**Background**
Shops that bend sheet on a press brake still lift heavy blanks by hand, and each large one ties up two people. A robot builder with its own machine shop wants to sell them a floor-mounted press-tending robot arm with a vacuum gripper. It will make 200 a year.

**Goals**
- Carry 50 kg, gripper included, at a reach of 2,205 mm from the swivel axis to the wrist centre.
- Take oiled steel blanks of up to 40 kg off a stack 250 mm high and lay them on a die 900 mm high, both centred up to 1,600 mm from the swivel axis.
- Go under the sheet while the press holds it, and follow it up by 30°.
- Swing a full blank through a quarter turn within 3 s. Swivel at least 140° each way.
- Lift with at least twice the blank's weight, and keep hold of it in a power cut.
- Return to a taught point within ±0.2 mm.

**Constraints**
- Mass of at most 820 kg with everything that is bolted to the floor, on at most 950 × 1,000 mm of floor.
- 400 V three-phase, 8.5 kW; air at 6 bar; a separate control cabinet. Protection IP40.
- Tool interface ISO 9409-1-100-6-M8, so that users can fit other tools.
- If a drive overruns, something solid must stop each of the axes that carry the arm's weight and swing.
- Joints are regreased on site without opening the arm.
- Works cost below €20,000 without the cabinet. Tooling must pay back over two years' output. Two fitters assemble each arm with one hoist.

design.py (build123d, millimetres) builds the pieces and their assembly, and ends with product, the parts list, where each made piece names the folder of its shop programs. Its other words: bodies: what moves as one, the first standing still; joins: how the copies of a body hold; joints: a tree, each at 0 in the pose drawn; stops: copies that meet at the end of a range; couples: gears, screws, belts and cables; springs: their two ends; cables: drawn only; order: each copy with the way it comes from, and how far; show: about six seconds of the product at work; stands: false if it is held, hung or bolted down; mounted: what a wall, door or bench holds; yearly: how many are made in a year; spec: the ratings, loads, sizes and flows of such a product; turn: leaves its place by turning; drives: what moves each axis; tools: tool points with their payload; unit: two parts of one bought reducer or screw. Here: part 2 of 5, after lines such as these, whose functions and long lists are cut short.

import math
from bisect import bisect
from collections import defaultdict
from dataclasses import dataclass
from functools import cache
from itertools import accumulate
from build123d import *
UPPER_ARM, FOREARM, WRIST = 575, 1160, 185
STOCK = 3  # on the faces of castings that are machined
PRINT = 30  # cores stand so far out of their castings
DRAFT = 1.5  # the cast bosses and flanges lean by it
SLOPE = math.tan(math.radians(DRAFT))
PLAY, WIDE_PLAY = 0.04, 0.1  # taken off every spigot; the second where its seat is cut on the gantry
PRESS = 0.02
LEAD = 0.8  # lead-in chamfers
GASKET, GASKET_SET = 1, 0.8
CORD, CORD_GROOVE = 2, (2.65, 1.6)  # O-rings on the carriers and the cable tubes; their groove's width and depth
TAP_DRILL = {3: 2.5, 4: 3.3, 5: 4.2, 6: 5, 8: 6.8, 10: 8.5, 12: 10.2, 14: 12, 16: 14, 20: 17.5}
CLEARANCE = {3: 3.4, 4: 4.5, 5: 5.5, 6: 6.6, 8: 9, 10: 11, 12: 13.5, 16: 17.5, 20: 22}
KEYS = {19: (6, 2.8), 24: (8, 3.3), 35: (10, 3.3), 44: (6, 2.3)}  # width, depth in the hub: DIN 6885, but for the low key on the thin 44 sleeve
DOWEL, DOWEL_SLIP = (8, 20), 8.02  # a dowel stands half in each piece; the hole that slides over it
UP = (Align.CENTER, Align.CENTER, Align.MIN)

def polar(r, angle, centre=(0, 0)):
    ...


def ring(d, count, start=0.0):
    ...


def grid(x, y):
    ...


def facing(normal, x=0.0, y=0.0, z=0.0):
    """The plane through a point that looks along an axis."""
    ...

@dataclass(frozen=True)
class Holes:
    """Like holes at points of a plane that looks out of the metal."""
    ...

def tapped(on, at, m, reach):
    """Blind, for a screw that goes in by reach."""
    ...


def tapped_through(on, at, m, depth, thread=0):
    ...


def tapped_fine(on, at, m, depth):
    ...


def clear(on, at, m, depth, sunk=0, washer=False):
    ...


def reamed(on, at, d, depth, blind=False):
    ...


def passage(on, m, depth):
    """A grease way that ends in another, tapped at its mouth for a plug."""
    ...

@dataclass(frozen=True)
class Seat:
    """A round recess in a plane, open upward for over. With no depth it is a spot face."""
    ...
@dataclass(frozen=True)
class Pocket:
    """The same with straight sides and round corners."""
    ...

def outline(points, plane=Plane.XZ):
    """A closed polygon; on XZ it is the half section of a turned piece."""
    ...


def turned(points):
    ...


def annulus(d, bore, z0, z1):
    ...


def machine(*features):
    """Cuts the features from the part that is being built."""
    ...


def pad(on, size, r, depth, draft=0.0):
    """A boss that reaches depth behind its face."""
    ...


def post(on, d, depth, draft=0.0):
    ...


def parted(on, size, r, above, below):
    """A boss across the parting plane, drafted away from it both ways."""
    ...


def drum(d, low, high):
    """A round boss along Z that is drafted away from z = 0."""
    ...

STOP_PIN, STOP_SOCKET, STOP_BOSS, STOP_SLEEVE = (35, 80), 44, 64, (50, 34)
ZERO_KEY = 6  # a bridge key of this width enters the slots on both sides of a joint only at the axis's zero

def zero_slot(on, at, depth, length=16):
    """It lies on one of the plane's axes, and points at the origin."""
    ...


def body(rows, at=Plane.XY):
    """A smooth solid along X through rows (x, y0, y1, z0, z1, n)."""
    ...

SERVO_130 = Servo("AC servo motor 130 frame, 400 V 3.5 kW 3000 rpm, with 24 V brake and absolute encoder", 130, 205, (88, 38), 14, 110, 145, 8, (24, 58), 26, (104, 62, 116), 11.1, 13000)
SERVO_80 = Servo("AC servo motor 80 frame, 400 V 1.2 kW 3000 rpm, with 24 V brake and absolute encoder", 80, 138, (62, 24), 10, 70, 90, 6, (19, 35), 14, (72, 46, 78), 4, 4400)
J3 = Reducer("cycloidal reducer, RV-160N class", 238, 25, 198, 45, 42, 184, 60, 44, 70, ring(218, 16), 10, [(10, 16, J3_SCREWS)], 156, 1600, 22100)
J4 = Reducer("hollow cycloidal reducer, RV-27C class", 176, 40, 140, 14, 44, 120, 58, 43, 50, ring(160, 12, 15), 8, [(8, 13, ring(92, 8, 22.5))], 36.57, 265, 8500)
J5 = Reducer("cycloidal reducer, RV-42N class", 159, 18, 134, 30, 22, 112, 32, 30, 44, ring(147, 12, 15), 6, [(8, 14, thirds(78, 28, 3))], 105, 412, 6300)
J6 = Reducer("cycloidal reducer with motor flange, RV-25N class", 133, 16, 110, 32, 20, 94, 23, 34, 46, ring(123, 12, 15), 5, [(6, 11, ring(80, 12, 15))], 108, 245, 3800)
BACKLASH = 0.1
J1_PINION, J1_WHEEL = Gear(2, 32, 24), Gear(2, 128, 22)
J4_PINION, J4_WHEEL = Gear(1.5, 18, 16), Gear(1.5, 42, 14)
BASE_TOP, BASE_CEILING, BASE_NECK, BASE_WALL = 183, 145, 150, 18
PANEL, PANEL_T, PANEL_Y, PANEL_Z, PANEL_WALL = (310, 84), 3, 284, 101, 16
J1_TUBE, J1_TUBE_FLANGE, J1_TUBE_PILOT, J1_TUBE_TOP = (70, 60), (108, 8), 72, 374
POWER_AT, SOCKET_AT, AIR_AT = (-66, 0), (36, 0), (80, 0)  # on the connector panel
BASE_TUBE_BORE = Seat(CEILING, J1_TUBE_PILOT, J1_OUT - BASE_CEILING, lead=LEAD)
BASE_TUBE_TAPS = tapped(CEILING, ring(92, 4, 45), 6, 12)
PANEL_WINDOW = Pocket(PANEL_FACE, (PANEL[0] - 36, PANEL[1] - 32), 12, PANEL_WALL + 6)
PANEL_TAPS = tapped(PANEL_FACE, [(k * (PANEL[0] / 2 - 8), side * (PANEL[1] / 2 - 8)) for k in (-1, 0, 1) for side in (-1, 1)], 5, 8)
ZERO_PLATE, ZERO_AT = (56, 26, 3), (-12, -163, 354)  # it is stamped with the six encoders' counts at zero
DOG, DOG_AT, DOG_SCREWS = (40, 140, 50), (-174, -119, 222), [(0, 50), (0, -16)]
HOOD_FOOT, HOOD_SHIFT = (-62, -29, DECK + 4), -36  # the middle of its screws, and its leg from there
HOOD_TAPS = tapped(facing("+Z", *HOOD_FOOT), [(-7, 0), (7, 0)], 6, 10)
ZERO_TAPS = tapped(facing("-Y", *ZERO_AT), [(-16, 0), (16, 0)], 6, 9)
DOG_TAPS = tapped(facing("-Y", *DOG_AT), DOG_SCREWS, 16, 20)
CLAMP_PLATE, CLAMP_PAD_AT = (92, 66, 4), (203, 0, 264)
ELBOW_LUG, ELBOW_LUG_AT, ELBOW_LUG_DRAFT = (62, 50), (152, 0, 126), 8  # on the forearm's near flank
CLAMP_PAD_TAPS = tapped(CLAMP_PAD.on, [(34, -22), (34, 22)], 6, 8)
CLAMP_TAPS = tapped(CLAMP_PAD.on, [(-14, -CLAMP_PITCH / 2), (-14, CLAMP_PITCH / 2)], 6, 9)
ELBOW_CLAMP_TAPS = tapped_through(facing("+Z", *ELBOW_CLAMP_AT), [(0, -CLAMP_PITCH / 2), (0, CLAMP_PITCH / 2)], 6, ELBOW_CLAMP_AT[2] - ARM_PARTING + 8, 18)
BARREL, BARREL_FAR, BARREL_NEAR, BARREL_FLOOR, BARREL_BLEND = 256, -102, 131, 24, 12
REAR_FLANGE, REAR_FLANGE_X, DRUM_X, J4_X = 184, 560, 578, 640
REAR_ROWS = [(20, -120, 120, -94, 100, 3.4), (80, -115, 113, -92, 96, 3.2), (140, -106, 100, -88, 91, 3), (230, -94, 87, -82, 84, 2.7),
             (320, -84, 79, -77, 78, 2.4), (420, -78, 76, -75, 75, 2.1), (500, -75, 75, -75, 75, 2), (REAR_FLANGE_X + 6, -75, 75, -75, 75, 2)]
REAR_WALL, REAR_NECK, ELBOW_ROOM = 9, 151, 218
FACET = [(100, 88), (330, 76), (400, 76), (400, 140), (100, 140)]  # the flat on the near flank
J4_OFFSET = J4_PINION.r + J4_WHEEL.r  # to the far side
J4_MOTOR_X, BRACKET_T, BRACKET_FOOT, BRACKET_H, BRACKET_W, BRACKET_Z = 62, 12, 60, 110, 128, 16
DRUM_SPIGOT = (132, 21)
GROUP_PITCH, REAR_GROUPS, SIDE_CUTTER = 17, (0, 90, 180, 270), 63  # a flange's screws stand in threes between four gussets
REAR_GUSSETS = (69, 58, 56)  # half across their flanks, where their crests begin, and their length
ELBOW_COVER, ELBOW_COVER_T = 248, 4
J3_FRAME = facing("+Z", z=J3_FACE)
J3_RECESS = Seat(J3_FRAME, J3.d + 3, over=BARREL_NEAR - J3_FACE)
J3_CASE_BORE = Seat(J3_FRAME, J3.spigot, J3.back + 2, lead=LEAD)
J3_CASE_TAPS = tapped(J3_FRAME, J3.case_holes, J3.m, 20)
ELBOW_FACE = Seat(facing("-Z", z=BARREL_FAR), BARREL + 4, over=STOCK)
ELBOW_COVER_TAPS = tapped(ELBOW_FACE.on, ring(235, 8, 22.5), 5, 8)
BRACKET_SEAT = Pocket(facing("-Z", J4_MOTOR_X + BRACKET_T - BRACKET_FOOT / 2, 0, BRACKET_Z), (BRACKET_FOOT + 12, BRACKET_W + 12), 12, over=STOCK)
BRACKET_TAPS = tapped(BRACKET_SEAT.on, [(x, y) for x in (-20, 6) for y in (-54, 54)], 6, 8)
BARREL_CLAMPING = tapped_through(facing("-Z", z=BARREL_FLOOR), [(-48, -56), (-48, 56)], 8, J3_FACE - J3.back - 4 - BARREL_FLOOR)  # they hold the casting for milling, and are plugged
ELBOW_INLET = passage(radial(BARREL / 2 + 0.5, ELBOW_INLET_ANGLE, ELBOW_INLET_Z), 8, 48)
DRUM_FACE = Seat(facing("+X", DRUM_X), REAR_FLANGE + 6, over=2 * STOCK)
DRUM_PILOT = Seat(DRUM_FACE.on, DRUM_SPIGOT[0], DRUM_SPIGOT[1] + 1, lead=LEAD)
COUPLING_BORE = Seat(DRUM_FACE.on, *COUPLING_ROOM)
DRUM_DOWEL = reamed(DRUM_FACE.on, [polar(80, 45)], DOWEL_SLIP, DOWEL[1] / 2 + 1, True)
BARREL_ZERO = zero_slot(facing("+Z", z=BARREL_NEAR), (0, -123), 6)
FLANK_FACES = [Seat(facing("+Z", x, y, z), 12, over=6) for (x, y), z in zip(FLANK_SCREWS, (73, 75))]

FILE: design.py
FLANK_TAPS = [tapped_through(face.on, [(0, 0)], 5, 17) for face in FLANK_FACES]


def screw_groups(d, groups):
    return [polar(d / 2, group + k * GROUP_PITCH) for group in groups for k in (-1, 0, 1)]


DRUM_HOLES = clear(DRUM_FACE.on, screw_groups(167, REAR_GROUPS), 8, DRUM_X - REAR_FLANGE_X)


def flange(d, x0, x1):
    """A round flange on the forearm's axis, as cast: both faces lean in from the parting plane z = 0."""
    lean = d / 2 * SLOPE
    with BuildPart() as disc:
        with BuildSketch(Plane.XZ):
            Polygon((x0, -d / 2), (x1, -d / 2), (x1 + lean, 0), (x1, d / 2), (x0, d / 2), (x0 - lean, 0), align=None)
        extrude(amount=d, both=True)
        add(post(facing("+X", x1 + d), d, 3 * d), mode=Mode.INTERSECT)
    return disc.part


def gussets(x, size, way):
    """Four corners that rise from the tube to a flange at x; their flanks lean in from the parting plane z = 0."""
    half, crest, length = size
    side = [(half + crest * SLOPE, 0), (half, crest), (crest, half), (-crest, half), (-half, crest)]
    with BuildPart() as corners:
        for along, share in ((0, 1), (way * length, 0.78)):
            with BuildSketch(facing("+X", x + along)):
                Polygon(*[(turn * share * y, turn * share * z) for turn in (1, -1) for y, z in side], align=None)
        loft(ruled=True)
    return corners.part


def back_face(holes, neck, groups):
    """What a side cutter takes from behind a flange at each group of screws, so that their washers bear."""
    with BuildPart() as room:
        with BuildSketch(holes.on.offset(-holes.depth)):
            for group in groups:
                SlotArc(Edge.make_circle((neck + SIDE_CUTTER) / 2, start_angle=group - GROUP_PITCH, end_angle=group + GROUP_PITCH), SIDE_CUTTER)
        extrude(amount=-2 * STOCK)
    return room.part


@cache
def rear_forearm_skin():
    with BuildPart() as arm:
        for keep in (Keep.TOP, Keep.BOTTOM):  # the two halves of the mould
            with BuildPart() as half:
                add(body(REAR_ROWS))
                extrude(outline(FACET), amount=BARREL, both=True, mode=Mode.SUBTRACT)
                add(drum(BARREL + 2, BARREL_FAR - STOCK, BARREL_NEAR))
                split(bisect_by=Plane.XY, keep=keep)
                curves = half.edges().filter_by(lambda e: e.geom_type not in (GeomType.LINE, GeomType.CIRCLE) and abs((e @ 0.5).Z) > 1)
                fillet(curves.filter_by(lambda e: math.hypot((e @ 0.5).X, (e @ 0.5).Y) < BARREL / 2 + 2), BARREL_BLEND)
        add(flange(REAR_FLANGE, REAR_FLANGE_X - 2, DRUM_X + 2))
        add(gussets(REAR_FLANGE_X, REAR_GUSSETS, -1))
        add(pad(facing("+Z", *ELBOW_LUG_AT), ELBOW_LUG, 6, 54, ELBOW_LUG_DRAFT))
    return arm.part


@cache
def rear_forearm_cores():
    """The hollow from the elbow to the drum, and the reducer's seat."""
    rows = [(x, y0 + REAR_WALL, y1 - REAR_WALL, z0 + REAR_WALL, min(z1 - REAR_WALL - 5, 82 - x / 20), n) for x, y0, y1, z0, z1, n in REAR_ROWS[:-2]]
    mouth = DRUM_SPIGOT[0] / 2 - 2
    rows += [(x, -mouth, mouth, -mouth, mouth, 2) for x in (500, DRUM_X + 50)]
    with BuildPart() as hollow:
        add(body(rows))
        add(post(facing("+Z", z=BARREL_NEAR), BARREL - 8, BARREL_NEAR - BARREL_FLOOR), mode=Mode.SUBTRACT)
        add(post(facing("+Z", z=BARREL_FLOOR), ELBOW_ROOM, BARREL_FLOOR - BARREL_FAR + 50))
        add(pad(BRACKET_SEAT.on.offset(STOCK), (BRACKET_FOOT + 2, BRACKET_W + 2), 8, 20), mode=Mode.SUBTRACT)
    seat = [(0, 90), (J3.d / 2 - 1.5, 90), (J3.d / 2 - 1.5, STOCK), (J3.spigot / 2 - STOCK, STOCK), (J3.spigot / 2 - STOCK, -J3.back - 2), (J3.spigot / 2 - 14, -J3.back - 4), (0, -J3.back - 4)]
    return [hollow.part, J3_FRAME.location * turned(seat)]


def make_rear_forearm():
    with BuildPart() as arm:
        add(rear_forearm_skin())
        add(rear_forearm_cores(), mode=Mode.SUBTRACT)
        machine(J3_RECESS, J3_CASE_BORE, J3_CASE_TAPS, BARREL_ZERO, *FLANK_FACES, *FLANK_TAPS)
        machine(ELBOW_FACE, ELBOW_COVER_TAPS, BRACKET_SEAT, BRACKET_TAPS, BARREL_CLAMPING, ELBOW_INLET)
        machine(DRUM_FACE, DRUM_PILOT, DRUM_HOLES, DRUM_DOWEL)
        machine(COUPLING_BORE)
        add(back_face(DRUM_HOLES, REAR_NECK, REAR_GROUPS), mode=Mode.SUBTRACT)
    return arm.part


# ---------------------------------------------------------------- front forearm
ROLL_FLANGE, ROLL_X, FRONT_X, FRONT_FLANGE_X, FRONT_NECK = 178, 695, 716, 732, 147
ROLL_SPIGOT = (124, 4)
FIN = (124, 30, 76)  # height, width at the tip and at the root
FRONT_GROUPS, FRONT_GUSSETS = (0, 180, 270), (66, 56, 120)
# On the far side the casting swells behind the flange, so three screws go in from the drum's side, through a lobe: its width, reach and thickness
LOBE, LOBE_SCREWS = (72, 123, 22), [(x, 110) for x in (-22, 0, 22)]
HUB, J5_FACE, BLADE_FAR, OVAL_Z = 166, -98, -149, 60
FRONT_ROWS = [(FRONT_FLANGE_X - 6, -72, 72, -72, 72, 2), (750, -72, 72, -72, 72, 2), (775, -72, 72, -73, 72, 2), (822, -112, 70, -75, 73, 2.6), (865, -147, 67, -78, 72, 3.6),
              (925, -147, 65, -84, 72, 4.5), (985, -145, 64, -78, 69, 4.5), (1018, -139, 60, -58, 54, 3.6), (1034, -133, 52, -30, 29, 3), (1041, -127, 42, -6, 6, 2.5)]
BLADE_ROWS = [(930, -143, 10, -70, 64, 5), (985, -150, -8, -81, 72, 5), (1040, -151, -70, -77, 69, 5), (1085, -151, -88, -76, 71, 5), (FOREARM, -150, -97, -80, 80, 5)]
OVAL, OVAL_X, FRONT_WALL = (150, 106), 945, 8
BLADE_HOLLOW, BLADE_HOLLOW_X = (90, 76, 24), 1027  # the core runs on into the blade
J5_MOTOR_X, MOTOR_PLATE_X, MOTOR_PLATE, MOTOR_SEAT_Z = 935, 927, (156, 96, 8), BLADE_FAR + 8
J5_SEAL = (SERVO_80.shaft[0], 32, 7)
BEND_BEARING, EAR_BEARING = (20, 37, 9), (10, 26, 8)  # the bend's input shaft runs in one on each side of the reducer
TENSION_BLOCK, TENSION_X, TENSION_PIN_X = (14, 36, 14), 1021, 997  # its screw pushes on a dowel in the motor plate
COVER, COVER_R, COVER_X, COVER_DEPTH, COVER_WALL, COVER_FLANGE = (380, 128), 35, 1025, 40, 4, 7
COVER_SCREWS = [(x, side * 57) for x in (-150, -50, 50, 150) for side in (-1, 1)]
SERVICE_PLATE_X = 858

J5_FRAME = facing("+Z", FOREARM, 0, J5_FACE)
J5_MOTOR = facing("+Z", J5_MOTOR_X, 0, MOTOR_SEAT_Z)
FRONT_FACE = Seat(facing("-X", FRONT_X), 2 * LOBE[1] + 16, over=2 * STOCK)
FRONT_PILOT = Seat(FRONT_FACE.on, ROLL_SPIGOT[0], ROLL_SPIGOT[1] + 1, lead=LEAD)
FRONT_HOLES = clear(FRONT_FACE.on, screw_groups(163, FRONT_GROUPS), 8, FRONT_FLANGE_X - FRONT_X)
LOBE_TAPS = tapped_through(FRONT_FACE.on, LOBE_SCREWS, 8, LOBE[2] + 1)
FRONT_DOWEL = reamed(FRONT_FACE.on, [polar(76, -45)], DOWEL_SLIP, DOWEL[1] / 2 + 1, True)
J5_CASE_FACE = Seat(J5_FRAME, HUB + 2, over=24)
J5_CASE_BORE = Seat(J5_FRAME, J5.spigot, J5.back + 2, lead=LEAD)
J5_CASE_TAPS = tapped(J5_FRAME, J5.case_holes, J5.m, 12)
OVAL_FACE = Pocket(facing("+Z", OVAL_X - 4, 0, OVAL_Z), (226, 150), 30, over=12)
SERVICE_TAPS = tapped_through(facing("+Z", SERVICE_PLATE_X, 7, OVAL_Z), [(0, -19), (0, 19)], 6, 26, 12)
COVER_FACE = Pocket(facing("-Z", COVER_X, 0, BLADE_FAR), (COVER[0] + 70, HUB + 8), 10, over=10)
COVER_TAPS = tapped(COVER_FACE.on, COVER_SCREWS, 4, 8)
MOTOR_SEAT = Pocket(facing("-Z", MOTOR_PLATE_X, 0, BLADE_FAR), (MOTOR_PLATE[0] + 6, MOTOR_PLATE[1] + 0.4), 9, MOTOR_SEAT_Z - BLADE_FAR)
MOTOR_WINDOW = Pocket(MOTOR_SEAT.on, (106, 86), 9, 38)  # right through the wall, also in its rear corners
MOTOR_SEAT_TAPS = Holes(facing("-Z", MOTOR_PLATE_X, 0, MOTOR_SEAT_Z), grid(64, 34), TAP_DRILL[6], 18, blind=True, m=6, thread=12)  # the front two open into the hollow
J5_SEAL_SEAT = Seat(facing("-Z", FOREARM, 0, BLADE_FAR), J5_SEAL[1], J5_SEAL[2], lead=0.5)
J5_INPUT_HOLE = Seat(J5_SEAL_SEAT.on, 30, J5_FACE - J5.back - BLADE_FAR)
J5_BEARING_SEAT = Seat(J5_FRAME.offset(-J5_CASE_BORE.depth), *BEND_BEARING[1:], lead=0.5)
J5_GREASE = tapped_through(J5_SEAL_SEAT.on, [(62.5, 0)], 8, J5_FACE - J5_CASE_BORE.depth - BLADE_FAR)  # the inlet, beside the belt cover
TENSION_TAPS = tapped(facing("-Z", TENSION_X, 0, BLADE_FAR), [(0, -12), (0, 12)], 5, 11)
HUB_ZERO = zero_slot(J5_FRAME, (0, 87), 12)
ACROSS = Plane(origin=(0, 0, 0), x_dir=(1, 0, 0), z_dir=(0, -1, 0))  # the parting of the front forearm and the wrist


def slab(z0, z1):
    """A layer whose faces lean in from the parting plane y = 0."""
    y, lean = HUB / 2 + 4, HUB / 2 * SLOPE
    with BuildPart() as layer:
        with BuildSketch(Plane.YZ):
            Polygon((-y, z0), (0, z0 - lean), (y, z0), (y, z1), (0, z1 + lean), (-y, z1), align=None)
        extrude(amount=FOREARM + HUB, both=True)
    return layer.part


@cache
def front_forearm_skin():
    with BuildPart() as arm:
        add(body(FRONT_ROWS, ACROSS))
        add(body(BLADE_ROWS, ACROSS))
        add(slab(BLADE_FAR - STOCK, J5_FACE + STOCK) & post(facing("+Z", FOREARM), HUB, 200))
        add(parted(ACROSS.shift_origin((COVER_X, 0, BLADE_FAR + 13)), (COVER[0] + 8, 36), 3, HUB / 2, HUB / 2) & pad(facing("+Z", COVER_X), (COVER[0] + 8, COVER[1] + 8), COVER_R + 4, 200))
        add(ACROSS.location * flange(ROLL_FLANGE, FRONT_X - 2, FRONT_FLANGE_X + 2))
        add(ACROSS.location * gussets(FRONT_FLANGE_X, FRONT_GUSSETS, 1))
        add(parted(ACROSS.shift_origin((FRONT_X + LOBE[2] / 2 - 2, 0, 28 - LOBE[1])), (LOBE[2] + 4, 56), 3, LOBE[0] / 2, LOBE[0] / 2))
        add(pad(facing("-Y", 850, -84, 0), (34, 30), 6, 16, 8))  # a pad on the crown, left as cast
    return arm.part


@cache
def front_forearm_cores():
    """The hollow with its oval opening, and the reducer's seat."""
    mouth, wall = ROLL_SPIGOT[0] / 2 - STOCK, FRONT_WALL
    rows = [(FRONT_X - 50, -mouth, mouth, -mouth, mouth, 2), (765, -mouth, mouth, -mouth, mouth, 2), (832, -96, 52, -66, 63, 2.6), (884, -123, 44, -70, 63, 3.6), (OVAL_X + 25, -125, 44, -69, 61, 4)]
    with BuildPart() as hollow:
        add(body(rows, ACROSS))
        with BuildSketch(facing("+Z", OVAL_X, 0, MOTOR_SEAT_Z + 15)):
            SlotOverall(*OVAL)
        extrude(amount=OVAL_Z - MOTOR_SEAT_Z + 3 * wall)
        add(pad(facing("+Z", BLADE_HOLLOW_X, 0, MOTOR_SEAT_Z + 15 + BLADE_HOLLOW[2]), BLADE_HOLLOW[:2], 20, BLADE_HOLLOW[2]))
    return [hollow.part, post(J5_FRAME.offset(50), J5.spigot - 2 * STOCK, 50 + J5.back + 2)]


def make_front_forearm():
    with BuildPart() as arm:
        add(front_forearm_skin())
        add(front_forearm_cores(), mode=Mode.SUBTRACT)
        machine(FRONT_FACE, FRONT_PILOT, FRONT_HOLES, LOBE_TAPS, FRONT_DOWEL)
        add(back_face(FRONT_HOLES, FRONT_NECK, FRONT_GROUPS), mode=Mode.SUBTRACT)
        machine(OVAL_FACE, SERVICE_TAPS, J5_CASE_FACE, J5_CASE_BORE, J5_CASE_TAPS, J5_BEARING_SEAT, HUB_ZERO)
        machine(COVER_FACE, COVER_TAPS, MOTOR_SEAT, MOTOR_WINDOW, MOTOR_SEAT_TAPS, J5_SEAL_SEAT, J5_INPUT_HOLE, J5_GREASE, TENSION_TAPS)
    return arm.part


# ---------------------------------------------------------------- wrist body and belt cover
WRIST_BODY, WRIST_TOP, J6_X, J6_MOTOR_X, J6_POCKET = 140, 53, 147, 84, 88
EAR, EAR_NEAR, EAR_PILOT = 160, -46, 4
J5_OUT = J5_FACE + J5.out
EAR_COVER, EAR_COVER_T = 98, 1.5
SCOOP, SCOOP_DEPTH, SCOOP_ANGLE = 110, 12, 17  # the hollow in the body's near wall: its ball's radius, and its lean toward +Y
TURN_GREASE_X = 100
# The ear's bearing floats on a wave spring, which takes up the stack's scatter and holds the shaft against the pulley's bearing with some 50 N.
WAVE_SPRING, WAVE_ROOM, WAVES = (25.5, 20.5, 0.4), 1.5, 3  # across, bore, thick; its fitted height, of a free 2.1

J6_FRAME = facing("+X", J6_X)
J6_MOTOR = Plane(origin=(J6_MOTOR_X, 0, 0), x_dir=(0, 1, 0), z_dir=(-1, 0, 0))
J6_CASE_FACE = Seat(J6_FRAME, WRIST_BODY + 6, over=2 * STOCK)
J6_CASE_BORE = Seat(J6_FRAME, J6.spigot, 30, lead=LEAD)
J6_CASE_TAPS = tapped(J6_FRAME, J6.case_holes, J6.m, 9)
EAR_FACE = Pocket(facing("-Z", 30, 0, J5_OUT - EAR_PILOT), (EAR + 70, EAR + 10), 2, over=2 * STOCK)
EAR_SEAT = Seat(facing("-Z", z=J5_OUT - EAR_PILOT), J5.carrier, EAR_PILOT, lead=LEAD)
EAR_RECESS = Seat(facing("+Z", z=EAR_NEAR), EAR_COVER + 2, over=2 * STOCK)
EAR_HOLES = clear(EAR_RECESS.on, J5.bolts[0][2], 8, EAR_NEAR - J5_OUT, sunk=10, washer=True)
# The pilot centres the ear. Two diamond pins, relieved toward the axis, bear the bend's peak torque on their lands in the steel carrier, with 370 MPa, should the screws slip.
EAR_PIN_R, EAR_PIN_ANGLES, EAR_DIAMOND = 45, (70, 310), (7.92, 3, 6)  # their holes may stray by 0.1
EAR_DOWELS = reamed(EAR_RECESS.on, [polar(EAR_PIN_R, angle) for angle in EAR_PIN_ANGLES], DOWEL[0], EAR_NEAR - J5_OUT)
EAR_BEARING_SEAT = Seat(facing("-Z", z=J5_OUT), EAR_BEARING[1], EAR_BEARING[2] + WAVE_ROOM, lead=0.5)
EAR_SUMP = Seat(EAR_BEARING_SEAT.on, 20, EAR_BEARING_SEAT.depth + 6)
EAR_OUTLET = passage(facing("-X", -EAR / 2, 0, J5_OUT + EAR_BEARING_SEAT.depth + 4.5), 8, EAR / 2 - 8)  # the bend's grease leaves here
TURN_GREASE_HOLE = Holes(facing("-Y", TURN_GREASE_X, -WRIST_BODY / 2), [(0, 0)], 18, 15)  # the gun reaches the turn reducer's nipple through it
WRIST_ZEROS = [zero_slot(EAR_SEAT.on, (0, -83), 10), zero_slot(J6_FRAME, (0, -74), 10)]
EAR_COVER_TAPS = tapped_through(EAR_RECESS.on, ring(88, 3, 45), 4, EAR_NEAR - J5_OUT)
VALVE_PAD = Pocket(facing("+Z", 68, -28, 71), (38, 68), 10, over=2 * STOCK)
VALVE_PAD_TAPS = tapped(VALVE_PAD.on, [(0, -14), (0, 14)], 5, 7)


@cache
def wrist_skin():
    with BuildPart() as wrist:
        add(ACROSS.location * flange(WRIST_BODY, WRIST_TOP + 2, J6_X + 2))
        with BuildSketch():
            with BuildLine():
                ear = ThreePointArc(polar(EAR / 2, 75), (-EAR / 2, 0), polar(EAR / 2, -75))
                Polyline(ear @ 1, (J6_X - 34, -50), (J6_X - 20, 0), (J6_X - 34, 50), ear @ 0)
            make_face()
        add(extrude(amount=-EAR, mode=Mode.PRIVATE) & slab(J5_OUT - EAR_PILOT - 2, EAR_NEAR + 1))
        add(pad(facing("-Y", VALVE_PAD.on.origin.X, -52, 55), (22, 36), 5, 53, DRAFT))
    return wrist.part


@cache
def wrist_core():
    bore = J6.spigot / 2
    with BuildPart() as core:
        add(J6_FRAME.location * turned([(0, 40), (bore - STOCK, 40), (bore - STOCK, -24), (bore + 2, -29), (bore + 2, J6_MOTOR_X - J6_X - 12), (0, J6_MOTOR_X - J6_X - 12)]))
        add(pad(facing("+X", J6_MOTOR_X), (J6_POCKET, J6_POCKET), 10, J6_MOTOR_X - WRIST_TOP + 6))
        add(pad(facing("+X", WRIST_TOP - 2, 0, 6), (J6_POCKET + 16, J6_POCKET + 12), 4, WRIST_TOP + 30))
        with BuildPart(Rot(-SCOOP_ANGLE, 0, 0) * Pos(WRIST_TOP, 0, WRIST_BODY / 2 - SCOOP_DEPTH)):
            with Locations((0, 0, SCOOP)):
                Sphere(SCOOP, rotation=(90, 0, 0))
            Box(SCOOP, 60, 2 * SCOOP_DEPTH, align=UP, mode=Mode.INTERSECT)
    return core.part


def make_wrist_body():
    with BuildPart() as wrist:
        add(wrist_skin())
        add(wrist_core(), mode=Mode.SUBTRACT)
        machine(J6_CASE_FACE, J6_CASE_BORE, J6_CASE_TAPS, TURN_GREASE_HOLE)
        machine(EAR_FACE, EAR_SEAT, EAR_COVER_TAPS, EAR_DOWELS, EAR_BEARING_SEAT, *WRIST_ZEROS)
        machine(EAR_SUMP, EAR_OUTLET)
        machine(EAR_RECESS, EAR_HOLES, VALVE_PAD, VALVE_PAD_TAPS)
    return wrist.part


COVER_RIM = 14
COVER_PAN = [size - 2 * COVER_RIM for size in COVER]
COVER_SOLE = Pocket(facing("-Z"), (COVER[0] + 10, COVER[1] + 10), 2, over=STOCK)
COVER_HOLES = clear(facing("+Z", z=COVER_FLANGE), COVER_SCREWS, 4, COVER_FLANGE, sunk=1)


def belt_cover_skin():
    with BuildPart() as cover:
        add(pad(facing("+Z", z=COVER_FLANGE), COVER, COVER_R, COVER_FLANGE + 2, DRAFT))
        add(pad(facing("+Z", z=COVER_DEPTH), COVER_PAN, COVER_R - COVER_RIM, COVER_DEPTH - COVER_FLANGE, 2))
        fillet(cover.edges().group_by(Axis.Z)[-1], 8)
        fillet(cover.faces().filter_by(Plane.XY).sort_by(Axis.Z)[1].inner_wires()[0].edges(), 1.5)
    return cover.part


def belt_cover_core():
    room = [size - 2 * COVER_WALL for size in COVER_PAN]
    with BuildPart() as core:
        add(pad(facing("+Z", z=COVER_DEPTH - COVER_WALL), room, COVER_R - COVER_RIM - COVER_WALL, COVER_DEPTH - COVER_WALL + 2, 2))
        fillet(core.edges().group_by(Axis.Z)[-1], 4)
        add(pad(facing("-Z", z=-PRINT / 2), room, COVER_R - COVER_RIM - COVER_WALL, PRINT / 2 - 2, 5))
    return core.part


def make_belt_cover():
    with BuildPart() as cover:
        add(belt_cover_skin())
        add(belt_cover_core(), mode=Mode.SUBTRACT)
        machine(COVER_SOLE, COVER_HOLES)
    return cover.part


# ---------------------------------------------------------------- gears and shafts
TOP = facing("+Z")
J1_PINION_LENGTH, J1_PINION_HUB = 75, 44
TUBE_BEARING = (J1_TUBE[0], 90, 10)  # it takes the pinion's push, and floats on the cable tube
SUN_BEARING, SUN_BEARING_Z = (80, 100, 10), -20  # a 61816 in the swivel reducer's carrier, held both ways: it carries the sleeve and the centre gear
SUN_SHOULDER, SUN_RELIEF = 86, 93  # the sleeve's shoulders bear on its inner ring only, the carrier's on its outer one
J1_WHEEL_BORE = TUBE_BEARING[1] - PRESS  # N7
J1_WHEEL_HOLES = clear(facing("+Z", z=J1_WHEEL.width), ring(112, 6), 8, J1_WHEEL.width, sunk=9)
END_WASHER = (40, 9, 5)
J4_SLEEVE, J4_GEAR_X, J4_FLOOR_X = 44, 604, 602
PINION_BEARING, PINION_SPACER, PINION_SHAFT, PINION_COLLAR = (15, 32, 9), 16, 68, 19
PINION_JOURNAL = PINION_BEARING[0] + PRESS / 2  # m5
PINION_STACK = 2 * PINION_BEARING[2] + PINION_SPACER
PINION_SEAL, PINION_END = (14, 28, 7), 14 - PRESS / 2  # the seal's track is thinner than the journal, so no bearing is pressed over it
CIRCLIP, CIRCLIP_GROOVE = (21, 1), (14.3, 1.1)  # DIN 471 15 x 1: across, thick; its groove's root and width
CIRCLIP_Z = J4_FLOOR_X - PINION_STACK - J4_GEAR_X
DRIVE_SHAFT, DRIVE_SHAFT_X = (PINION_SEAL[0], 410), 112
CENTRE_BEARING = (40, 52, 7)  # one in the drum, one in the reducer
J4_TUBE, J4_TUBE_X, J4_TUBE_HEAD, J4_TUBE_SCREWS = (34, 28), 556, (60, 4), ring(48, 3, 30)
J4_TUBE_PILOT, J4_TUBE_RING, J4_TUBE_GROOVE_Z = (38, 18), 35, J4_TUBE_HEAD[1] + 8  # the O-ring on the pilot: its bore, and where its groove starts
J4_SEAL = (J4_TUBE[0], 46, 8)
J4_SEAL_X = J4_FLOOR_X - CENTRE_BEARING[2] - 1  # its open side
TUBE_HOLES = clear(facing("-Z"), BASE_TUBE_TAPS.at, 6, J1_TUBE_FLANGE[1])
TUBE_RING, TUBE_GROOVE_Z = 69, J1_TUBE_FLANGE[1] + 16  # the O-ring on the pilot: its bore, and where its groove starts
ROLL_TUBE_HOLES = clear(facing("-Z"), J4_TUBE_SCREWS, 4, J4_TUBE_HEAD[1])


def teeth(gear):
    """Involute teeth of 20 degrees, the first on +X."""
    base, root = gear.r * math.cos(math.radians(20)), gear.r - 1.25 * gear.module

    def half(r):
        roll = lambda at: math.tan(angle := math.acos(min(base / at, 1))) - angle
        return math.degrees((math.pi * gear.module / 2 - BACKLASH) / (2 * gear.r) + roll(gear.r) - roll(r))

    step, foot = 360 / gear.teeth, max(base, root + 0.35 * gear.module)
    flare = half(foot) + math.degrees(0.25 * gear.module / root)
    with BuildLine() as tooth:
        for side in (-1, 1):
            flank = [polar(r, side * half(r)) for r in (foot, gear.r, gear.tip)]
            ThreePointArc(*flank)
            ThreePointArc(flank[0], polar(root + 0.15 * gear.module, side * (0.75 * half(foot) + 0.25 * flare)), polar(root, side * flare))
        Line(polar(gear.tip, -half(gear.tip)), polar(gear.tip, half(gear.tip)))
        Line(polar(root, flare), polar(root, step - flare))
    return Face(Wire([Rot(0, 0, k * step) * edge for k in range(gear.teeth) for edge in tooth.edges()]))

def keyed(d, play=0.0):
    """A bore with its keyway on +X; with play, the shaft with its key."""
    width, depth = KEYS[d]
    with BuildSketch() as sketch:
        Circle((d - play) / 2)
        Rectangle(d / 2 + depth - 5 * play, width - play, align=(Align.MIN, Align.CENTER))
    return sketch.sketch


def sleeve(d, bore, z0, z1, lead=0.5):
    """A turned ring with lead-ins on its four edges."""
    r, b = d / 2, bore / 2
    return turned([(b + lead, z0), (r - lead, z0), (r, z0 + lead), (r, z1 - lead), (r - lead, z1), (b + lead, z1), (b, z1 - lead), (b, z0 + lead)])


def make_swivel_pinion():
    with BuildPart() as pinion:
        extrude(teeth(J1_PINION), J1_PINION.width, dir=(0, 0, 1))
        add(sleeve(J1_PINION_HUB, SERVO_130.shaft[0] - 2, J1_PINION.width - 1, J1_PINION_LENGTH))
        extrude(keyed(SERVO_130.shaft[0]), J1_PINION_LENGTH, mode=Mode.SUBTRACT)
        machine(Seat(facing("+Z", z=J1_PINION_LENGTH), SERVO_130.shaft[0], 1, 1, 0.5))
    return pinion.part


def make_swivel_wheel():
    with BuildPart() as wheel:
        extrude(teeth(J1_WHEEL), J1_WHEEL.width, dir=(0, 0, 1))
        machine(Seat(J1_WHEEL_HOLES.on, J1_WHEEL_BORE, J1_WHEEL.width, 1, 0.5), J1_WHEEL_HOLES)
    return wheel.part


def make_end_washer():
    with BuildPart() as washer:
        Cylinder(END_WASHER[0] / 2, END_WASHER[2], align=UP)
        Hole(END_WASHER[1] / 2)
    return washer.part


ROLL_PINION = [(0, -PINION_SHAFT), (PINION_END / 2 - 0.5, -PINION_SHAFT), (PINION_END / 2, 1.5 - PINION_SHAFT), (PINION_END / 2, CIRCLIP_Z - 3.5), (PINION_JOURNAL / 2, CIRCLIP_Z - 2.5),
               (PINION_JOURNAL / 2, J4_FLOOR_X - J4_GEAR_X), (PINION_COLLAR / 2, J4_FLOOR_X - J4_GEAR_X), (PINION_COLLAR / 2, 0), (0, 0)]


def make_roll_pinion():
    with BuildPart() as pinion:
        extrude(teeth(J4_PINION), J4_PINION.width, dir=(0, 0, 1))
        revolve(outline(ROLL_PINION), Axis.Z)
        add(annulus(PINION_COLLAR, CIRCLIP_GROOVE[0], CIRCLIP_Z - CIRCLIP_GROOVE[1], CIRCLIP_Z), mode=Mode.SUBTRACT)
    return pinion.part


def make_roll_wheel():
    with BuildPart() as wheel:
        extrude(teeth(J4_WHEEL), J4_WHEEL.width, dir=(0, 0, 1))
        extrude(keyed(J4_SLEEVE), J4_WHEEL.width, mode=Mode.SUBTRACT)
        machine(Seat(facing("+Z", z=J4_WHEEL.width), J4_SLEEVE, 1, 1, 0.5))
    return wheel.part


def make_drive_shaft():
    with BuildPart() as shaft:
        Cylinder(DRIVE_SHAFT[0] / 2, DRIVE_SHAFT[1], align=UP)
    return shaft.part


def tube_section(size, head, length, pilot):
    """A cable tube with its head on z = 0, and mouths that are broken for the cables."""
    r, b = (size[0] - PLAY) / 2, size[1] / 2
    root = [(pilot[0] / 2, head[1]), (pilot[0] / 2, head[1] + pilot[1] - 2), (r, head[1] + pilot[1])]
    return [(b + 1, 0), (head[0] / 2, 0), (head[0] / 2, head[1]), *root, (r, length - 1), (r - 0.6, length), (b + 1, length), (b, length - 1), (b, 1)]


SWIVEL_TUBE = tube_section(J1_TUBE, J1_TUBE_FLANGE, J1_TUBE_TOP - BASE_CEILING + J1_TUBE_FLANGE[1], (J1_TUBE_PILOT - WIDE_PLAY, BASE_TUBE_BORE.depth))
ROLL_TUBE = tube_section(J4_TUBE, J4_TUBE_HEAD, FRONT_X + ROLL_SPIGOT[1] + J4_TUBE_HEAD[1] - J4_TUBE_X, (J4_TUBE_PILOT[0] - PLAY, J4_TUBE_PILOT[1]))


def make_swivel_tube():
    with BuildPart() as tube:
        revolve(outline(SWIVEL_TUBE), Axis.Z)
        add(annulus(J1_TUBE_PILOT + 2, TUBE_RING, TUBE_GROOVE_Z, TUBE_GROOVE_Z + CORD_GROOVE[0]), mode=Mode.SUBTRACT)
        machine(TUBE_HOLES)
    return tube.part


def make_roll_tube():
    with BuildPart() as tube:
        revolve(outline(ROLL_TUBE), Axis.Z)
        add(annulus(J4_TUBE_PILOT[0] + 2, J4_TUBE_RING, J4_TUBE_GROOVE_Z, J4_TUBE_GROOVE_Z + CORD_GROOVE[0]), mode=Mode.SUBTRACT)
        machine(ROLL_TUBE_HOLES)
    return tube.part


# ---------------------------------------------------------------- roll drum, flanges and motor mounts
DRUM = 194
DRUM_LENGTH = J4_X - DRUM_X
DRUM_FRONT, DRUM_FLOOR = facing("+Z", z=DRUM_LENGTH), facing("+Z", z=J4_FLOOR_X - DRUM_X)
DRUM_SPIGOT_R = (DRUM_SPIGOT[0] - WIDE_PLAY) / 2
DRUM_OUTSIDE = [(DRUM_SPIGOT_R - LEAD, -DRUM_SPIGOT[1]), (DRUM_SPIGOT_R, LEAD - DRUM_SPIGOT[1]), (DRUM_SPIGOT_R, 0), (REAR_FLANGE / 2 - 0.5, 0),
                (REAR_FLANGE / 2, 0.5), (REAR_FLANGE / 2, 10), (DRUM / 2, 22), (DRUM / 2, DRUM_LENGTH - 3), (DRUM / 2 - 3, DRUM_LENGTH)]
DRUM_BORE = Seat(DRUM_FRONT, J4.spigot, J4_X - J4_FLOOR_X, lead=LEAD)
DRUM_BEARING_SEAT = Seat(DRUM_FLOOR, *CENTRE_BEARING[1:], lead=0.5)
DRUM_RELIEF = Seat(DRUM_FLOOR, J4_SEAL[1] + 2, J4_FLOOR_X - J4_SEAL_X)
DRUM_SEAL_SEAT = Seat(facing("+Z", z=J4_SEAL_X - DRUM_X), *J4_SEAL[1:], lead=0.5)
DRUM_TUBE_HOLE = Seat(DRUM_FLOOR, J4_TUBE[0] + 4, J4_FLOOR_X - DRUM_X + DRUM_SPIGOT[1])
PINION_SEAT = Seat(facing("+Z", 0, -J4_OFFSET, J4_FLOOR_X - DRUM_X), PINION_BEARING[1], PINION_STACK, lead=0.5)  # H7
PINION_HOLE = Seat(PINION_SEAT.on, 26, DRUM_TUBE_HOLE.depth)
PINION_SEAL_SEAT = Seat(facing("-Z", 0, -J4_OFFSET, -DRUM_SPIGOT[1]), *PINION_SEAL[1:], lead=0.5)
KEEPER, KEEPER_TAPS = (15, 5.3, 1.2), tapped(PINION_SEAT.on, [(-20.5, 0), (20.5, 0)], 5, 9)  # two wide washers keep the pinion's bearings in
DRUM_FRONT_TAPS = tapped(DRUM_FRONT, J4.case_holes, J4.m, 15)
DRUM_REAR_TAPS = tapped(facing("-Z"), DRUM_HOLES.at, 8, 17)
DRUM_REAR_DOWEL = reamed(facing("-Z"), [(x, -y) for x, y in DRUM_DOWEL.at], DOWEL[0], DRUM_DOWEL.depth, True)
DRUM_ZERO = zero_slot(DRUM_FRONT, (-100, 0), 14)
DRUM_PORTS = [Plane(origin=(*polar(DRUM / 2, angle), 31), z_dir=polar(1, angle)) for angle in (300, 120)]  # grease goes in below and out above
DRUM_GREASE = [tapped_through(port, [(0, 0)], 8, (DRUM - J4.spigot) / 2 + 0.5) for port in DRUM_PORTS]
DRUM_PLUG_RECESS = Holes(DRUM_PORTS[1], [(0, 0)], 16, 1, True)


def make_roll_drum():
    with BuildPart() as housing:
        revolve(outline([(0, -DRUM_SPIGOT[1]), *DRUM_OUTSIDE, (0, DRUM_LENGTH)]), Axis.Z)
        machine(DRUM_BORE, DRUM_BEARING_SEAT, DRUM_SEAL_SEAT, PINION_SEAT, PINION_SEAL_SEAT, DRUM_PLUG_RECESS)
        machine(DRUM_RELIEF, PINION_HOLE, DRUM_ZERO, KEEPER_TAPS)
        machine(DRUM_TUBE_HOLE, DRUM_FRONT_TAPS, DRUM_REAR_TAPS, DRUM_REAR_DOWEL, *DRUM_GREASE)
    return housing.part


ROLL_T = FRONT_X - ROLL_X
ROLL_PILOT = Seat(facing("-Z"), J4.carrier, J4_X + J4.out - ROLL_X, lead=0.5)
ROLL_FRONT = facing("+Z", z=ROLL_T + ROLL_SPIGOT[1])
ROLL_TUBE_SEAT = Seat(ROLL_FRONT, J4_TUBE_PILOT[0], ROLL_T + ROLL_SPIGOT[1], lead=LEAD)
ROLL_HOLES = clear(ROLL_FRONT, J4.bolts[0][2], 8, ROLL_T + ROLL_SPIGOT[1] - ROLL_PILOT.depth, sunk=10)
ROLL_TUBE_TAPS = tapped(ROLL_FRONT, J4_TUBE_SCREWS, 4, 6)
ROLL_TAPS = tapped_through(ROLL_PILOT.on, FRONT_HOLES.at, 8, ROLL_T)
LOBE_HOLES = clear(ROLL_PILOT.on, LOBE_SCREWS, 8, ROLL_T)
ROLL_DOWEL = reamed(ROLL_PILOT.on, FRONT_DOWEL.at, DOWEL[0], ROLL_T)
FIN_HOLE = reamed(ROLL_PILOT.on, [(-96, 0)], ZERO_KEY, ROLL_T)  # at zero a pin goes through it into the drum's slot


def roll_flange_outline():
    """A disc with the lobe, and the fin that marks the roll joint's zero."""
    height, tip, root = FIN
    with BuildSketch() as sketch:
        Circle(ROLL_FLANGE / 2)
        Polygon((-height, -tip / 2), (-height / 2, -root / 2), (-height / 2, root / 2), (-height, tip / 2), align=None)
        Rectangle(*LOBE[:2], align=(Align.CENTER, Align.MAX))
        fillet(sketch.vertices().filter_by(lambda v: v.X < 0 or v.Y < -1), 12)
    return sketch.sketch


def make_roll_flange():
    with BuildPart() as disc:
        extrude(roll_flange_outline(), ROLL_T)
        with Locations((0, 0, ROLL_T)):
            Cylinder((ROLL_SPIGOT[0] - WIDE_PLAY) / 2, ROLL_SPIGOT[1], align=UP)
        chamfer(disc.edges().group_by(Axis.Z)[-1], 0.5)
        machine(ROLL_PILOT, ROLL_TUBE_SEAT, ROLL_TUBE_TAPS, ROLL_HOLES, ROLL_TAPS, LOBE_HOLES, ROLL_DOWEL, FIN_HOLE)
    return disc.part


BRACKET_BACK = facing("-X", J4_MOTOR_X, 0, -J4_OFFSET)
BRACKET_PILOT = Seat(BRACKET_BACK, SERVO_80.pilot, BRACKET_T, lead=0.5)
BRACKET_MOTOR_TAPS = tapped_through(BRACKET_BACK, SERVO_80.holes, SERVO_80.m, BRACKET_T)
BRACKET_HOLES = clear(BRACKET_SEAT.on.offset(BRACKET_T), BRACKET_TAPS.at, 6, BRACKET_T)
BRACKET_CLIP_TAP = tapped_through(BRACKET_HOLES.on, [(-7, 56)], 5, BRACKET_T)


def make_motor_bracket():
    """A length of angle, drawn where it stands in the elbow."""
    x, z = J4_MOTOR_X + BRACKET_T, BRACKET_Z
    with BuildPart() as angle:
        extrude(outline([(x, z), (x - BRACKET_FOOT, z), (x - BRACKET_FOOT, z - BRACKET_T), (J4_MOTOR_X, z - BRACKET_T), (J4_MOTOR_X, z - BRACKET_H), (x, z - BRACKET_H)]), BRACKET_W / 2, both=True)
        machine(BRACKET_PILOT, BRACKET_MOTOR_TAPS, BRACKET_HOLES, BRACKET_CLIP_TAP)
    return angle.part


MOTOR_PLATE_TOP = facing("+Z", J5_MOTOR_X - MOTOR_PLATE_X)
MOTOR_PLATE_PILOT = Seat(MOTOR_PLATE_TOP, SERVO_80.pilot, MOTOR_PLATE[2], lead=0.5)
MOTOR_PLATE_TAPS = tapped_through(MOTOR_PLATE_TOP, SERVO_80.holes, SERVO_80.m, MOTOR_PLATE[2])
MOTOR_PLATE_DOWEL = reamed(MOTOR_PLATE_TOP, [(TENSION_PIN_X - J5_MOTOR_X, 0)], DOWEL[0], MOTOR_PLATE[2])
TENSION_SLOT = (12.6, 6.6)  # the driven pulley has no flanges, so the belt slides on with this much slack
TENSION_HOLES = clear(facing("+Z", z=TENSION_BLOCK[2]), TENSION_TAPS.at, 5, TENSION_BLOCK[2])
JACK_TAP = tapped_through(facing("+X", TENSION_BLOCK[0] / 2, 0, TENSION_BLOCK[2] / 2), [(0, 0)], 6, TENSION_BLOCK[0])


def motor_plate_blank():
    with BuildSketch() as sketch:
        RectangleRounded(*MOTOR_PLATE[:2], 10)
        with Locations(*MOTOR_SEAT_TAPS.at):
            SlotOverall(*TENSION_SLOT, mode=Mode.SUBTRACT)
    return sketch.sketch


def make_motor_plate():
    with BuildPart() as plate:
        extrude(motor_plate_blank(), -MOTOR_PLATE[2])
        machine(MOTOR_PLATE_PILOT, MOTOR_PLATE_TAPS, MOTOR_PLATE_DOWEL)
    return plate.part


def make_tension_block():
    with BuildPart() as jack:
        Box(*TENSION_BLOCK, align=UP)
        machine(TENSION_HOLES, JACK_TAP)
    return jack.part


STOP_PIN_R = (STOP_PIN[0] - WIDE_PLAY) / 2
STOP_PIN_OUTSIDE = [(STOP_PIN_R - 1, 0), (STOP_PIN_R, 1), (STOP_PIN_R, STOP_PIN[1] - 1), (STOP_PIN_R - 1, STOP_PIN[1])]
STOP_PIN_HOLE = clear(facing("+Z", z=STOP_PIN[1]), [(0, 0)], 8, STOP_PIN[1], sunk=14)


def make_stop_pin():
    with BuildPart() as pin:
        revolve(outline([(0, 0), *STOP_PIN_OUTSIDE, (0, STOP_PIN[1])]), Axis.Z)
        machine(STOP_PIN_HOLE)
    return pin.part


# The tool flange's recess, screws and dowel are those of ISO 9409-1-100-6-M8; its rim is 10 wider. Flange and gripper are drawn with z up from that face.
TOOL_FLANGE, TOOL_T, TOOL_RECESS = 135, WRIST - J6_X - J6.out, (63, 6)
TOOL_SPIGOT = (J6.bore - PLAY, 4)
TOOL_OUTSIDE = [(TOOL_FLANGE / 2 - LEAD, 0), (TOOL_FLANGE / 2, LEAD), (TOOL_FLANGE / 2, TOOL_T - LEAD), (TOOL_FLANGE / 2 - LEAD, TOOL_T), (TOOL_SPIGOT[0] / 2, TOOL_T),
                (TOOL_SPIGOT[0] / 2, TOOL_T + TOOL_SPIGOT[1] - 0.5), (TOOL_SPIGOT[0] / 2 - 0.5, TOOL_T + TOOL_SPIGOT[1])]
TOOL_SEAT = Seat(facing("-Z"), *TOOL_RECESS, lead=0.5)
TOOL_HOLES = clear(TOOL_SEAT.on, J6.bolts[0][2], 6, TOOL_T, sunk=10)
TOOL_TAPS = tapped_through(TOOL_SEAT.on, ring(100, 6, 30), 8, TOOL_T)
TOOL_DOWEL = reamed(TOOL_SEAT.on, [(50, 0)], 8, TOOL_T)
TOOL_OUTLET = tapped_through(TOOL_SEAT.on.offset(-TOOL_SEAT.depth), [(0, 0)], 8, TOOL_T + TOOL_SPIGOT[1] - TOOL_SEAT.depth)  # the turn reducer's grease leaves here
TOOL_ZERO = zero_slot(TOOL_SEAT.on, (0, -72), 6)
SPACER, SPACER_BORE, SPACER_LENGTH, SPACER_FLANGE = 84, 50, 146, 14
SPACER_OUTSIDE = [(SPACER / 2 - 1, -SPACER_LENGTH), (SPACER / 2, 1 - SPACER_LENGTH), (SPACER / 2, -SPACER_FLANGE), (TOOL_FLANGE / 2 - 1, -SPACER_FLANGE), (TOOL_FLANGE / 2, 1 - SPACER_FLANGE),
                  (TOOL_FLANGE / 2, -1), (TOOL_FLANGE / 2 - 1, 0), ((TOOL_RECESS[0] - PLAY) / 2, 0), ((TOOL_RECESS[0] - PLAY) / 2, 4.5), ((TOOL_RECESS[0] - PLAY) / 2 - 0.5, 5)]
SPACER_HOLES = clear(facing("-Z", z=-SPACER_FLANGE), TOOL_TAPS.at, 8, SPACER_FLANGE)
SPACER_DOWEL = reamed(TOP, TOOL_DOWEL.at, 8.03, SPACER_FLANGE)
SPACER_TAPS = tapped(facing("-Z", z=-SPACER_LENGTH), grid(12, 31), 8, 14)


def make_tool_flange():
    with BuildPart() as disc:
        revolve(outline([(0, 0), *TOOL_OUTSIDE, (0, TOOL_OUTSIDE[-1][1])]), Axis.Z)
        machine(TOOL_SEAT, TOOL_HOLES, TOOL_TAPS, TOOL_DOWEL, TOOL_OUTLET, TOOL_ZERO)
    return disc.part


def make_tool_spacer():
    with BuildPart() as spacer:
        revolve(outline([(SPACER_BORE / 2, -SPACER_LENGTH), *SPACER_OUTSIDE, (SPACER_BORE / 2, SPACER_OUTSIDE[-1][1])]), Axis.Z)
        machine(SPACER_HOLES, SPACER_DOWEL, SPACER_TAPS)
    return spacer.part


# ---------------------------------------------------------------- gripper frame
GRIPPER_PLATE = (126, 190, 15)
RAIL, RAIL_LENGTH, RAIL_X, RAIL_CORE = 40, 484, 43, 6.8
RAIL_SLOT, RAIL_LIP, RAIL_ROOM, RAIL_FLOOR = 8.2, 4.3, 20, 7.8  # slot 8 of the 40 series
RAIL_Z = -SPACER_LENGTH - GRIPPER_PLATE[2] - RAIL / 2
BAR, SENSOR_BAR = (190, 32, 10), (126, 32, 10)
BAR_Z = RAIL_Z - RAIL / 2 - BAR[2]
CUP_X, CUP_PITCH, SENSOR_Y = 80, 140, -140
BAR_YS = [CUP_PITCH * (k - 1.5) for k in range(4)]
MANIFOLD, MANIFOLD_Y = (84, 18, 20), 80
GRIPPER_HOLES = clear(facing("-Z", z=-GRIPPER_PLATE[2]), SPACER_TAPS.at, 8, GRIPPER_PLATE[2], sunk=9)
GRIPPER_RAIL_HOLES = clear(TOP, grid(RAIL_X, 60), 6, GRIPPER_PLATE[2], sunk=5)
MANIFOLD_TAPS = tapped_through(TOP, grid(35, MANIFOLD_Y), 4, GRIPPER_PLATE[2])
BAR_HOLES = clear(facing("-Z"), [(-RAIL_X, 0), (RAIL_X, 0)], 6, BAR[2])
BAR_TAPS = tapped_fine(facing("-Z"), [(-CUP_X, 0), (CUP_X, 0)], 16, BAR[2])
SENSOR_TAP = tapped_fine(facing("-Z"), [(0, 0)], 16, BAR[2])


def gripper_plate_blank():
    with BuildSketch() as sketch:
        RectangleRounded(*GRIPPER_PLATE[:2], 8)
    return sketch.sketch


def make_gripper_plate():
    with BuildPart() as plate:
        extrude(gripper_plate_blank(), -GRIPPER_PLATE[2])
        machine(GRIPPER_HOLES, GRIPPER_RAIL_HOLES, MANIFOLD_TAPS)
    return plate.part


def rail_section():
    neck, room, face = RAIL_SLOT / 2, RAIL_ROOM / 2, RAIL / 2
    lip = face - RAIL_LIP
    half = [(face + 1, neck), (lip, neck), (lip, room), (lip - 2.5, room), (RAIL_FLOOR, neck + 0.5)]
    with BuildSketch() as sketch:
        RectangleRounded(RAIL, RAIL, 3)
        with PolarLocations(0, 4):
            Polygon(*half, *[(x, -y) for x, y in reversed(half)], align=None, mode=Mode.SUBTRACT)
        Circle(RAIL_CORE / 2, mode=Mode.SUBTRACT)
    return sketch.sketch


def make_rail():
    with BuildPart() as rail:
        extrude(rail_section(), RAIL_LENGTH / 2, both=True)
    return rail.part


def bar(size, taps):
    with BuildPart() as flat:
        Box(*size, align=UP)
        machine(BAR_HOLES, taps)
    return flat.part


def make_cross_bar():
    return bar(BAR, BAR_TAPS)


def make_sensor_bar():
    return bar(SENSOR_BAR, SENSOR_TAP)


# ---------------------------------------------------------------- sheet pieces
@dataclass(frozen=True)
class Flat:
    """A piece cut from sheet: its outline, cut holes as (across, points), and tapped holes as (thread, points)."""
    t: float
    corners: list  # or a diameter
    r: float = 0
    holes: tuple = ()
    taps: tuple = ()
    window: tuple = ()  # length, width, radius
    window_at: tuple = (0, 0)

    def sketch(self):
        with BuildSketch() as sketch:
            if self.r:
                Polygon(*self.corners, align=None)
                fillet(sketch.vertices(), self.r)
            else:
                Circle(self.corners / 2)
            if self.window:
                with Locations(self.window_at):
                    RectangleRounded(*self.window, mode=Mode.SUBTRACT)
            for d, at in self.holes:
                with Locations(*at):
                    Circle(d / 2, mode=Mode.SUBTRACT)
        return sketch.sketch

    @property
    def tapped(self):
        return [tapped_through(facing("+Z", z=self.t), at, m, self.t) for m, at in self.taps]

    def solid(self):
        with BuildPart() as piece:
            extrude(self.sketch(), self.t)
            machine(*self.tapped)
        return piece.part


def around(centres, offsets):
    return [(x + dx, y + dy) for x, y in centres for dx, dy in offsets]


# Power comes by a rectangular Han 24B housing, signals by a round MS3102 32-414: neither plug enters the other's socket
POWER_SOCKET, POWER_CUTOUT, POWER_SCREWS = (140, 43, 29), (112, 35), grid(65, 16)
SOCKET, SOCKET_SCREWS = (57.2, 47.6, 50.8), grid(22.25, 22.25)  # its flange, its back and its coupling thread
EARTH_AT, GROMMET, GROMMET_AT = (104, 0), 14, (125, 0)
GLAND, GLAND_AT, GLAND_SCREWS = (78, 40), (-12, -66), ring(64, 4, 45)  # the harness enters the elbow along its axis, beside the roll motor: flange, hole
HOLDER, HOLDER_T = [(-22, 31), (-22, -36), (58, -78), (67, -70), (64, -22), (20, 31)], 4  # under the elbow's clamp; it keeps the harness's loop off the forearm
BLOCK_SUNK = 4  # the heads of the screws in valves and ejectors
BUSH, BUSHES_AT = 22, [(878, 2), (1004, 17)]  # the holes for the valves' hose and cable, and for the turn motor's cables
WRIST_BUSH_AT = (26, 20)  # those cables go on through the valve plate beside the bend's axis, clear of its rim
EJECTOR, EJECTORS_AT, EJECTOR_SCREWS = (26, 74, 30), [(-42, -18), (-6, -18)], [(0, -28), (0, 28)]
SWITCH, SWITCH_AT, SWITCH_SCREWS = (28, 40, 25), (34, -38), [(0, -15), (0, 15)]
VALVE, VALVE_AT, VALVE_SCREWS = (74, 60, 30), (952, -6), [(-31, 22), (31, 22)]

CONNECTOR_PANEL = Flat(PANEL_T, grid(PANEL[0] / 2, PANEL[1] / 2), 5,
                       ((CLEARANCE[5], PANEL_TAPS.at), (SOCKET[1] + 0.7, [SOCKET_AT]), (16.5, [AIR_AT]), (GROMMET, [GROMMET_AT])),
                       ((4, around([SOCKET_AT], SOCKET_SCREWS) + around([POWER_AT], POWER_SCREWS)),), (*POWER_CUTOUT, 2), POWER_AT)
PANEL_GASKET = Flat(GASKET, CONNECTOR_PANEL.corners, 5, ((CLEARANCE[5], PANEL_TAPS.at),), window=(*PANEL_WINDOW.size, PANEL_WINDOW.r))
ELBOW_LID = Flat(ELBOW_COVER_T, ELBOW_COVER, holes=((CLEARANCE[5], ELBOW_COVER_TAPS.at), (GLAND[1], [(GLAND_AT[0], -GLAND_AT[1])])),
                 taps=((5, around([(GLAND_AT[0], -GLAND_AT[1])], GLAND_SCREWS)),))
ELBOW_GASKET = Flat(GASKET, ELBOW_COVER, holes=((CLEARANCE[5], ELBOW_COVER_TAPS.at), (ELBOW_ROOM + 2, [(0, 0)])))
BELT_GASKET = Flat(GASKET, grid(COVER[0] / 2, COVER[1] / 2), COVER_R, ((CLEARANCE[4], COVER_SCREWS),), window=(COVER[0] - 30, COVER[1] - 30, COVER_R - 15))
EAR_LID = Flat(EAR_COVER_T, EAR_COVER, holes=((CLEARANCE[4], EAR_COVER_TAPS.at),))
VALVE_PLATE = Flat(4, [(-93, 22), (-93, -47), (-62, -68), (78, -60), (78, -2), (50, -2), (44, 37), (-62, 37)], 3, ((CLEARANCE[5], VALVE_PAD_TAPS.seen_from(Plane.XY)), (BUSH, [WRIST_BUSH_AT])),
                   ((4, around(EJECTORS_AT, EJECTOR_SCREWS) + around([SWITCH_AT], SWITCH_SCREWS)),))
SERVICE_PLATE = Flat(4, [(849, 35), (849, -21), (896, -21), (910, -38), (996, -38), (996, -4), (1021, 2), (1021, 35)], 4, ((CLEARANCE[6], SERVICE_TAPS.seen_from(Plane.XY)), (BUSH, BUSHES_AT)), ((4, around([VALVE_AT], VALVE_SCREWS)),))
CLAMP_BASE = Flat(CLAMP_PLATE[2], grid(CLAMP_PLATE[0] / 2, CLAMP_PLATE[1] / 2), 4, ((CLEARANCE[6], CLAMP_PAD_TAPS.at + CLAMP_TAPS.at),))
ZERO_MARK = Flat(ZERO_PLATE[2], grid(ZERO_PLATE[0] / 2, ZERO_PLATE[1] / 2), 9, ((CLEARANCE[6], ZERO_TAPS.at),))
HOLDER_PLATE = Flat(HOLDER_T, HOLDER[::-1], 4, ((CLEARANCE[6], ELBOW_CLAMP_TAPS.at),))
DOG_HOLES = clear(facing("+Z", z=DOG[2]), DOG_TAPS.at, 16, DOG[2])
DOG_NOSE = (36, 14)  # so far up, its corners are cut back by so much, and meet the pin with a flat
DOG_CLIP_TAP = tapped(facing("-X", -DOG[0] / 2, 0, DOG[2] - 12), [(0, 0)], 6, 9.5)
DOG_CLIP_DIP = 25  # the harness leaves its clip so far below level, which widens its loop when the arm leans back
HOOD_T, HOOD_H, HOOD_TOP, HOOD_LEG = 4, 104, (76, 92), 44  # the top's length and width; the leg's width
HOOD_BACK, HOOD_TOE, HOOD_RELIEF = 19, 10, 2  # the foot reaches so far behind and before its screws; foot and top widen so far from the bends
ARCH, ARCH_AT = 120, (-112, 330)  # the trunks' sleeve arches under the hood
TRUNK_SLEEVE, TRUNK_CLIP = 40, (39, 18, 32, 6)  # a clip grips it at its crown: bore, width, from screw to loop, screw
HOOD_CLIP_TAP = tapped_through(facing("-Z", ARCH_AT[0] - HOOD_FOOT[0], TRUNK_CLIP[2] - HOOD_FOOT[1], HOOD_H - HOOD_T), [(0, 0)], TRUNK_CLIP[3], HOOD_T)


def make_connector_panel():
    return CONNECTOR_PANEL.solid()


def make_panel_gasket():
    return PANEL_GASKET.solid()


def make_elbow_cover():
    return ELBOW_LID.solid()


def make_elbow_gasket():
    return ELBOW_GASKET.solid()


def make_belt_gasket():
    return BELT_GASKET.solid()


def make_wrist_cover():
    return EAR_LID.solid()


def make_valve_plate():
    return VALVE_PLATE.solid()


def make_service_plate():
    return SERVICE_PLATE.solid()


def make_clamp_plate():
    return CLAMP_BASE.solid()


def make_zero_plate():
    return ZERO_MARK.solid()


def dog_nose():
    with BuildSketch(facing("-Y", 0, -DOG[1] / 2, DOG[2] / 2)) as nose:
        square = Rectangle(DOG[0], DOG[2])
        chamfer(square.vertices(), DOG_NOSE[1])
    return nose.sketch


def make_stop_dog():
    with BuildPart() as dog:
        with Locations((0, DOG_NOSE[0] / 2)):
            Box(DOG[0], DOG[1] - DOG_NOSE[0], DOG[2], align=UP)
        extrude(dog_nose(), -DOG_NOSE[0])
        machine(DOG_HOLES, DOG_CLIP_TAP)
    return dog.part


def make_harness_holder():
    return HOLDER_PLATE.solid()


def make_cable_hood():
    t, back, flat = HOOD_T, -HOOD_BACK, 2 * HOOD_T + HOOD_RELIEF
    with BuildPart() as hood:
        with BuildSketch(Plane.YZ.offset(HOOD_SHIFT)) as side:
            Polygon((HOOD_TOE, 0), (HOOD_TOE, t), (back + t, t), (back + t, HOOD_H - t), (back + HOOD_TOP[1], HOOD_H - t), (back + HOOD_TOP[1], HOOD_H), (back, HOOD_H), (back, 0), align=None)
            for at, r in ((back, 2 * t), (back + t, t)):
                fillet(side.vertices().filter_by(lambda v: abs(v.X - at) < 0.01), r)
        extrude(amount=HOOD_LEG / 2, both=True)
        with Locations((HOOD_SHIFT + HOOD_LEG / 2, back + flat, HOOD_H)):
            Box(HOOD_TOP[0], HOOD_TOP[1] - flat, t, align=(Align.MAX, Align.MIN, Align.MAX))
        with Locations((HOOD_SHIFT, back + flat, 0)):
            Box(HOOD_TOE + 4 - HOOD_SHIFT, HOOD_TOE + HOOD_BACK - flat, t, align=Align.MIN)
        machine(clear(facing("+Z", z=t), HOOD_TAPS.at, 6, t), HOOD_CLIP_TAP)
    return hood.part
